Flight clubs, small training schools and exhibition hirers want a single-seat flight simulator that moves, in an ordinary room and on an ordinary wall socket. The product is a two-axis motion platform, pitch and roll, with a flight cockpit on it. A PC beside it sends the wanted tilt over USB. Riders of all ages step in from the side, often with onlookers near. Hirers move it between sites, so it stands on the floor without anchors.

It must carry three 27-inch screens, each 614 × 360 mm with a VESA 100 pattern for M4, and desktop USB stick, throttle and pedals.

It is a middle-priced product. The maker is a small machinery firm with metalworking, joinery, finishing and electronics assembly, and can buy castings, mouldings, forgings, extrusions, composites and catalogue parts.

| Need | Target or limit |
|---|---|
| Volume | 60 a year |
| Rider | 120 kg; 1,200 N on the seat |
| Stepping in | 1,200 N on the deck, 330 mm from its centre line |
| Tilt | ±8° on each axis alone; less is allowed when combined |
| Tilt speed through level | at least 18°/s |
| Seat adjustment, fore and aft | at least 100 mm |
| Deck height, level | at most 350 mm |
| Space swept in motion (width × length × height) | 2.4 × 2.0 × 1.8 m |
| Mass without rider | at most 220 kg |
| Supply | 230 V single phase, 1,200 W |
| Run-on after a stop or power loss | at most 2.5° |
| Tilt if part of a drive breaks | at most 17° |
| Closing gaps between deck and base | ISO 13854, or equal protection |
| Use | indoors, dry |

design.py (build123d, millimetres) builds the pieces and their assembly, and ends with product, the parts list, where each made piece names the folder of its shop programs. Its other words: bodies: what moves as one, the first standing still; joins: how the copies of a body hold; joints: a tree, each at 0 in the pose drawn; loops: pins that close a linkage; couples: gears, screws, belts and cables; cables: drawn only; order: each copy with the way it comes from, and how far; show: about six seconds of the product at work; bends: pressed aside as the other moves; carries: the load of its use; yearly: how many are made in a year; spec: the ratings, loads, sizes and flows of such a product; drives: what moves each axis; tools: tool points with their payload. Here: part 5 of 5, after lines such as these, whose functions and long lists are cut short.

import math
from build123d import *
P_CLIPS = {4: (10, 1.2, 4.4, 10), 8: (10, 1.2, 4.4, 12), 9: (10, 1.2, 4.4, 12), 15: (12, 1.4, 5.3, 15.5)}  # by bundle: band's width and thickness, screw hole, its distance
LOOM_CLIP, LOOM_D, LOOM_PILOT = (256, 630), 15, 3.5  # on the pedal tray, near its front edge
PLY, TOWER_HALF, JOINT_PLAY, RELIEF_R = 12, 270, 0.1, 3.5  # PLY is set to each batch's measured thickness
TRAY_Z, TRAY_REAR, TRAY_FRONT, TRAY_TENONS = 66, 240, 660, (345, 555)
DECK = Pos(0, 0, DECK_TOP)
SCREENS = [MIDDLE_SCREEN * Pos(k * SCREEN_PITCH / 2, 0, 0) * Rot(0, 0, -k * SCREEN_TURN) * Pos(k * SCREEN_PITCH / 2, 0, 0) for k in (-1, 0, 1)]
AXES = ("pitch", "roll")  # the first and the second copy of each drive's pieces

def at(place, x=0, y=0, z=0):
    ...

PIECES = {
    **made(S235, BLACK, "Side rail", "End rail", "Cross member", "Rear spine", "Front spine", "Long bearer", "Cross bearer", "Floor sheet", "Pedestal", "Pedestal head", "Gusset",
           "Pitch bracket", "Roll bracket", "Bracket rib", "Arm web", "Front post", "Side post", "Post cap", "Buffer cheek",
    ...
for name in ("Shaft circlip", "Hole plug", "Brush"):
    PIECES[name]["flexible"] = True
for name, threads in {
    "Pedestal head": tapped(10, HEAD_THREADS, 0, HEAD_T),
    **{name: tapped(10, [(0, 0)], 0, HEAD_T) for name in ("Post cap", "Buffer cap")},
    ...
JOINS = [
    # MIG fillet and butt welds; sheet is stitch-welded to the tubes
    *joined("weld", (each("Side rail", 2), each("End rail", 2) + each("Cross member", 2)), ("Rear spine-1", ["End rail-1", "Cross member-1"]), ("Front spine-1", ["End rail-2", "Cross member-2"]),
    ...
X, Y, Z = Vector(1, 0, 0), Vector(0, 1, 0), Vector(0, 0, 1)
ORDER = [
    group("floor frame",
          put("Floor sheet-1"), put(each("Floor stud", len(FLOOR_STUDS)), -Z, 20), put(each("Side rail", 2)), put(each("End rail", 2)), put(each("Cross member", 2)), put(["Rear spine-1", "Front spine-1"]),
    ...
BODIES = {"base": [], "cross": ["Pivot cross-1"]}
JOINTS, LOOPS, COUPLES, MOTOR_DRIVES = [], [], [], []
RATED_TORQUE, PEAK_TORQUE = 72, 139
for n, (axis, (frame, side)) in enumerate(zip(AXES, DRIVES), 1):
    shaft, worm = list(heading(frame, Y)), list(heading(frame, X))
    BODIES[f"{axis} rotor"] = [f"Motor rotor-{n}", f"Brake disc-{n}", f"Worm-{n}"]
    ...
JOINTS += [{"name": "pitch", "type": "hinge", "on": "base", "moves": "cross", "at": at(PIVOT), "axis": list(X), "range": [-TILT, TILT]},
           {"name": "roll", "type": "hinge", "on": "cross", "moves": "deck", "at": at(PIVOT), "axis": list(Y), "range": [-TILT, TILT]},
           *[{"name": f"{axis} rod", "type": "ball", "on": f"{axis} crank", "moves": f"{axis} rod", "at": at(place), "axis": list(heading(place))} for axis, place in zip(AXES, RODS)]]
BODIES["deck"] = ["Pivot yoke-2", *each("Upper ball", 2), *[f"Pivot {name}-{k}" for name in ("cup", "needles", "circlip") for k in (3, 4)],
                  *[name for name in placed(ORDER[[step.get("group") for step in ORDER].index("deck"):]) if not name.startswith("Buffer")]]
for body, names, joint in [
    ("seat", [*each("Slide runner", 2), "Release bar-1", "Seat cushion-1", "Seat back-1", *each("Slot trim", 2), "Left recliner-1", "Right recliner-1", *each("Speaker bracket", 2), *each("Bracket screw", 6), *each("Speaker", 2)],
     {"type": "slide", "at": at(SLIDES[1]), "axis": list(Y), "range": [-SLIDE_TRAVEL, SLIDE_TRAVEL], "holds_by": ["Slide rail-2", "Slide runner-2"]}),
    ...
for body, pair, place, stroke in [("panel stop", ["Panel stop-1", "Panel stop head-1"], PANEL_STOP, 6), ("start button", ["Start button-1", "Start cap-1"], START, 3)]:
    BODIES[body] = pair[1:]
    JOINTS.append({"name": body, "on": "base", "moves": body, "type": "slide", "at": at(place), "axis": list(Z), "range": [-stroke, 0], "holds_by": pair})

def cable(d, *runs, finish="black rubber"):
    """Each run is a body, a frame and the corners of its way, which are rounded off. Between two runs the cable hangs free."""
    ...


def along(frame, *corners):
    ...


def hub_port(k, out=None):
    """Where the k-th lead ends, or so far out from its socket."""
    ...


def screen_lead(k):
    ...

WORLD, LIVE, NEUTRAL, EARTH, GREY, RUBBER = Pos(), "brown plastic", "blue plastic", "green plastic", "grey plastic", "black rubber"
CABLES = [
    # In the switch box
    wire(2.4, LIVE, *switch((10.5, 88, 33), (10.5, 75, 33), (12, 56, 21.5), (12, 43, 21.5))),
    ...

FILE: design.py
# Screens and hub: down inside the tower, forward through the loom clip, down between pedal tray and lower panel, and in loops that stay slack at full tilt to the floor and the PC
for k, (d, start) in enumerate([
    (6, screen_lead(2) + along(SCREENS[2], (160, 50, -212), (90, 40, -212), (70, 70, -150)) + along(DECK, (300, 425, 790), (250, 430, 770))),
    (6, screen_lead(1) + along(SCREENS[1], (120, 110, -235))),
    (6, screen_lead(0) + along(DECK, (-300, 428, 820), (-220, 435, 800), (40, 500, 720))),
    (5, [hub_port(7), hub_port(7, 75)]),
]):
    x, row, lane = 263 - 8 * k, (3, -3, -3, 3)[k], (2, 0, 1, 3)[k]  # its row in the clip, and its lane on the floor
    loom_x, loom_z = LOOM_CLIP[0] + (3, 3, -3, -3)[k], TRAY_Z + PLY + P_CLIPS[LOOM_D][1] + LOOM_D / 2 + row
    down = [(x, 530, 700), (loom_x, 528 if k else 538, loom_z)] if k < 3 else [(x, 570, 500), (loom_x, 560, loom_z)]
    CABLES.append(cable(d, ("deck", WORLD, start + along(DECK, *down, (loom_x, TRAY_FRONT - 5, loom_z), (loom_x, TRAY_FRONT + 28 + 1.5 * row, loom_z), (loom_x, TRAY_FRONT + 4 + 10 * lane, -60))),
                        ("base", WORLD, [(690 - 12 * lane, 640 + 16 * lane, d / 2), (690 - 12 * lane, 760, d / 2)])))


def fly(climb, bank, power, seconds):
    """The deck follows stick, pedals and throttle; each from -1 to 1."""
    return {"move": {"pitch crank": 58 * climb, "roll crank": 58 * bank, "stick.lean": -14 * climb, "stick.tilt": -14 * bank, "left pedal": 35 * bank, "right pedal": -35 * bank, "throttle": 28 * power}, "seconds": seconds}


product = {
    "name": "Two-axis motion simulator with flight cockpit",
    "yearly": 60,
    "pieces": PIECES,
    "bodies": BODIES,
    "joins": JOINS,
    "joints": JOINTS,
    "loops": LOOPS,
    "couples": COUPLES,
    "drives": MOTOR_DRIVES,
    "tools": [{"on": "Seat cushion-1", "at": at(DECK, 0, -220, 595), "payload_kg": 120}],  # the rider's centre of gravity, leaning back with his feet on the pedals
    "carries": [{"on": ["Seat cushion-1"], "newtons": 1200}],
    "bends": [[f"Brush-{n}", name] for n, axis in enumerate(AXES, 1) for name in BODIES[f"{axis} rod"]],
    "cables": CABLES,
    "order": ORDER,
    "show": [fly(1, 0, 1, 1), fly(0.2, 1, 0.5, 1), fly(-0.2, -1, 0.5, 1.6), fly(-1, 0, -0.8, 1.2), fly(0, 0, 0, 1)],
    "spec": {"grams": 170000,
             "volts": 230, "watts": 1200,
             "loads": [*[{"joint": f"{axis} crank", "newton_metres": PEAK_TORQUE} for axis in AXES], {"on": "Deck tray-1", "newtons": 1200, "way": list(-Z), "at": at(DECK, 330, 60)}]},  # the rider steps in
}
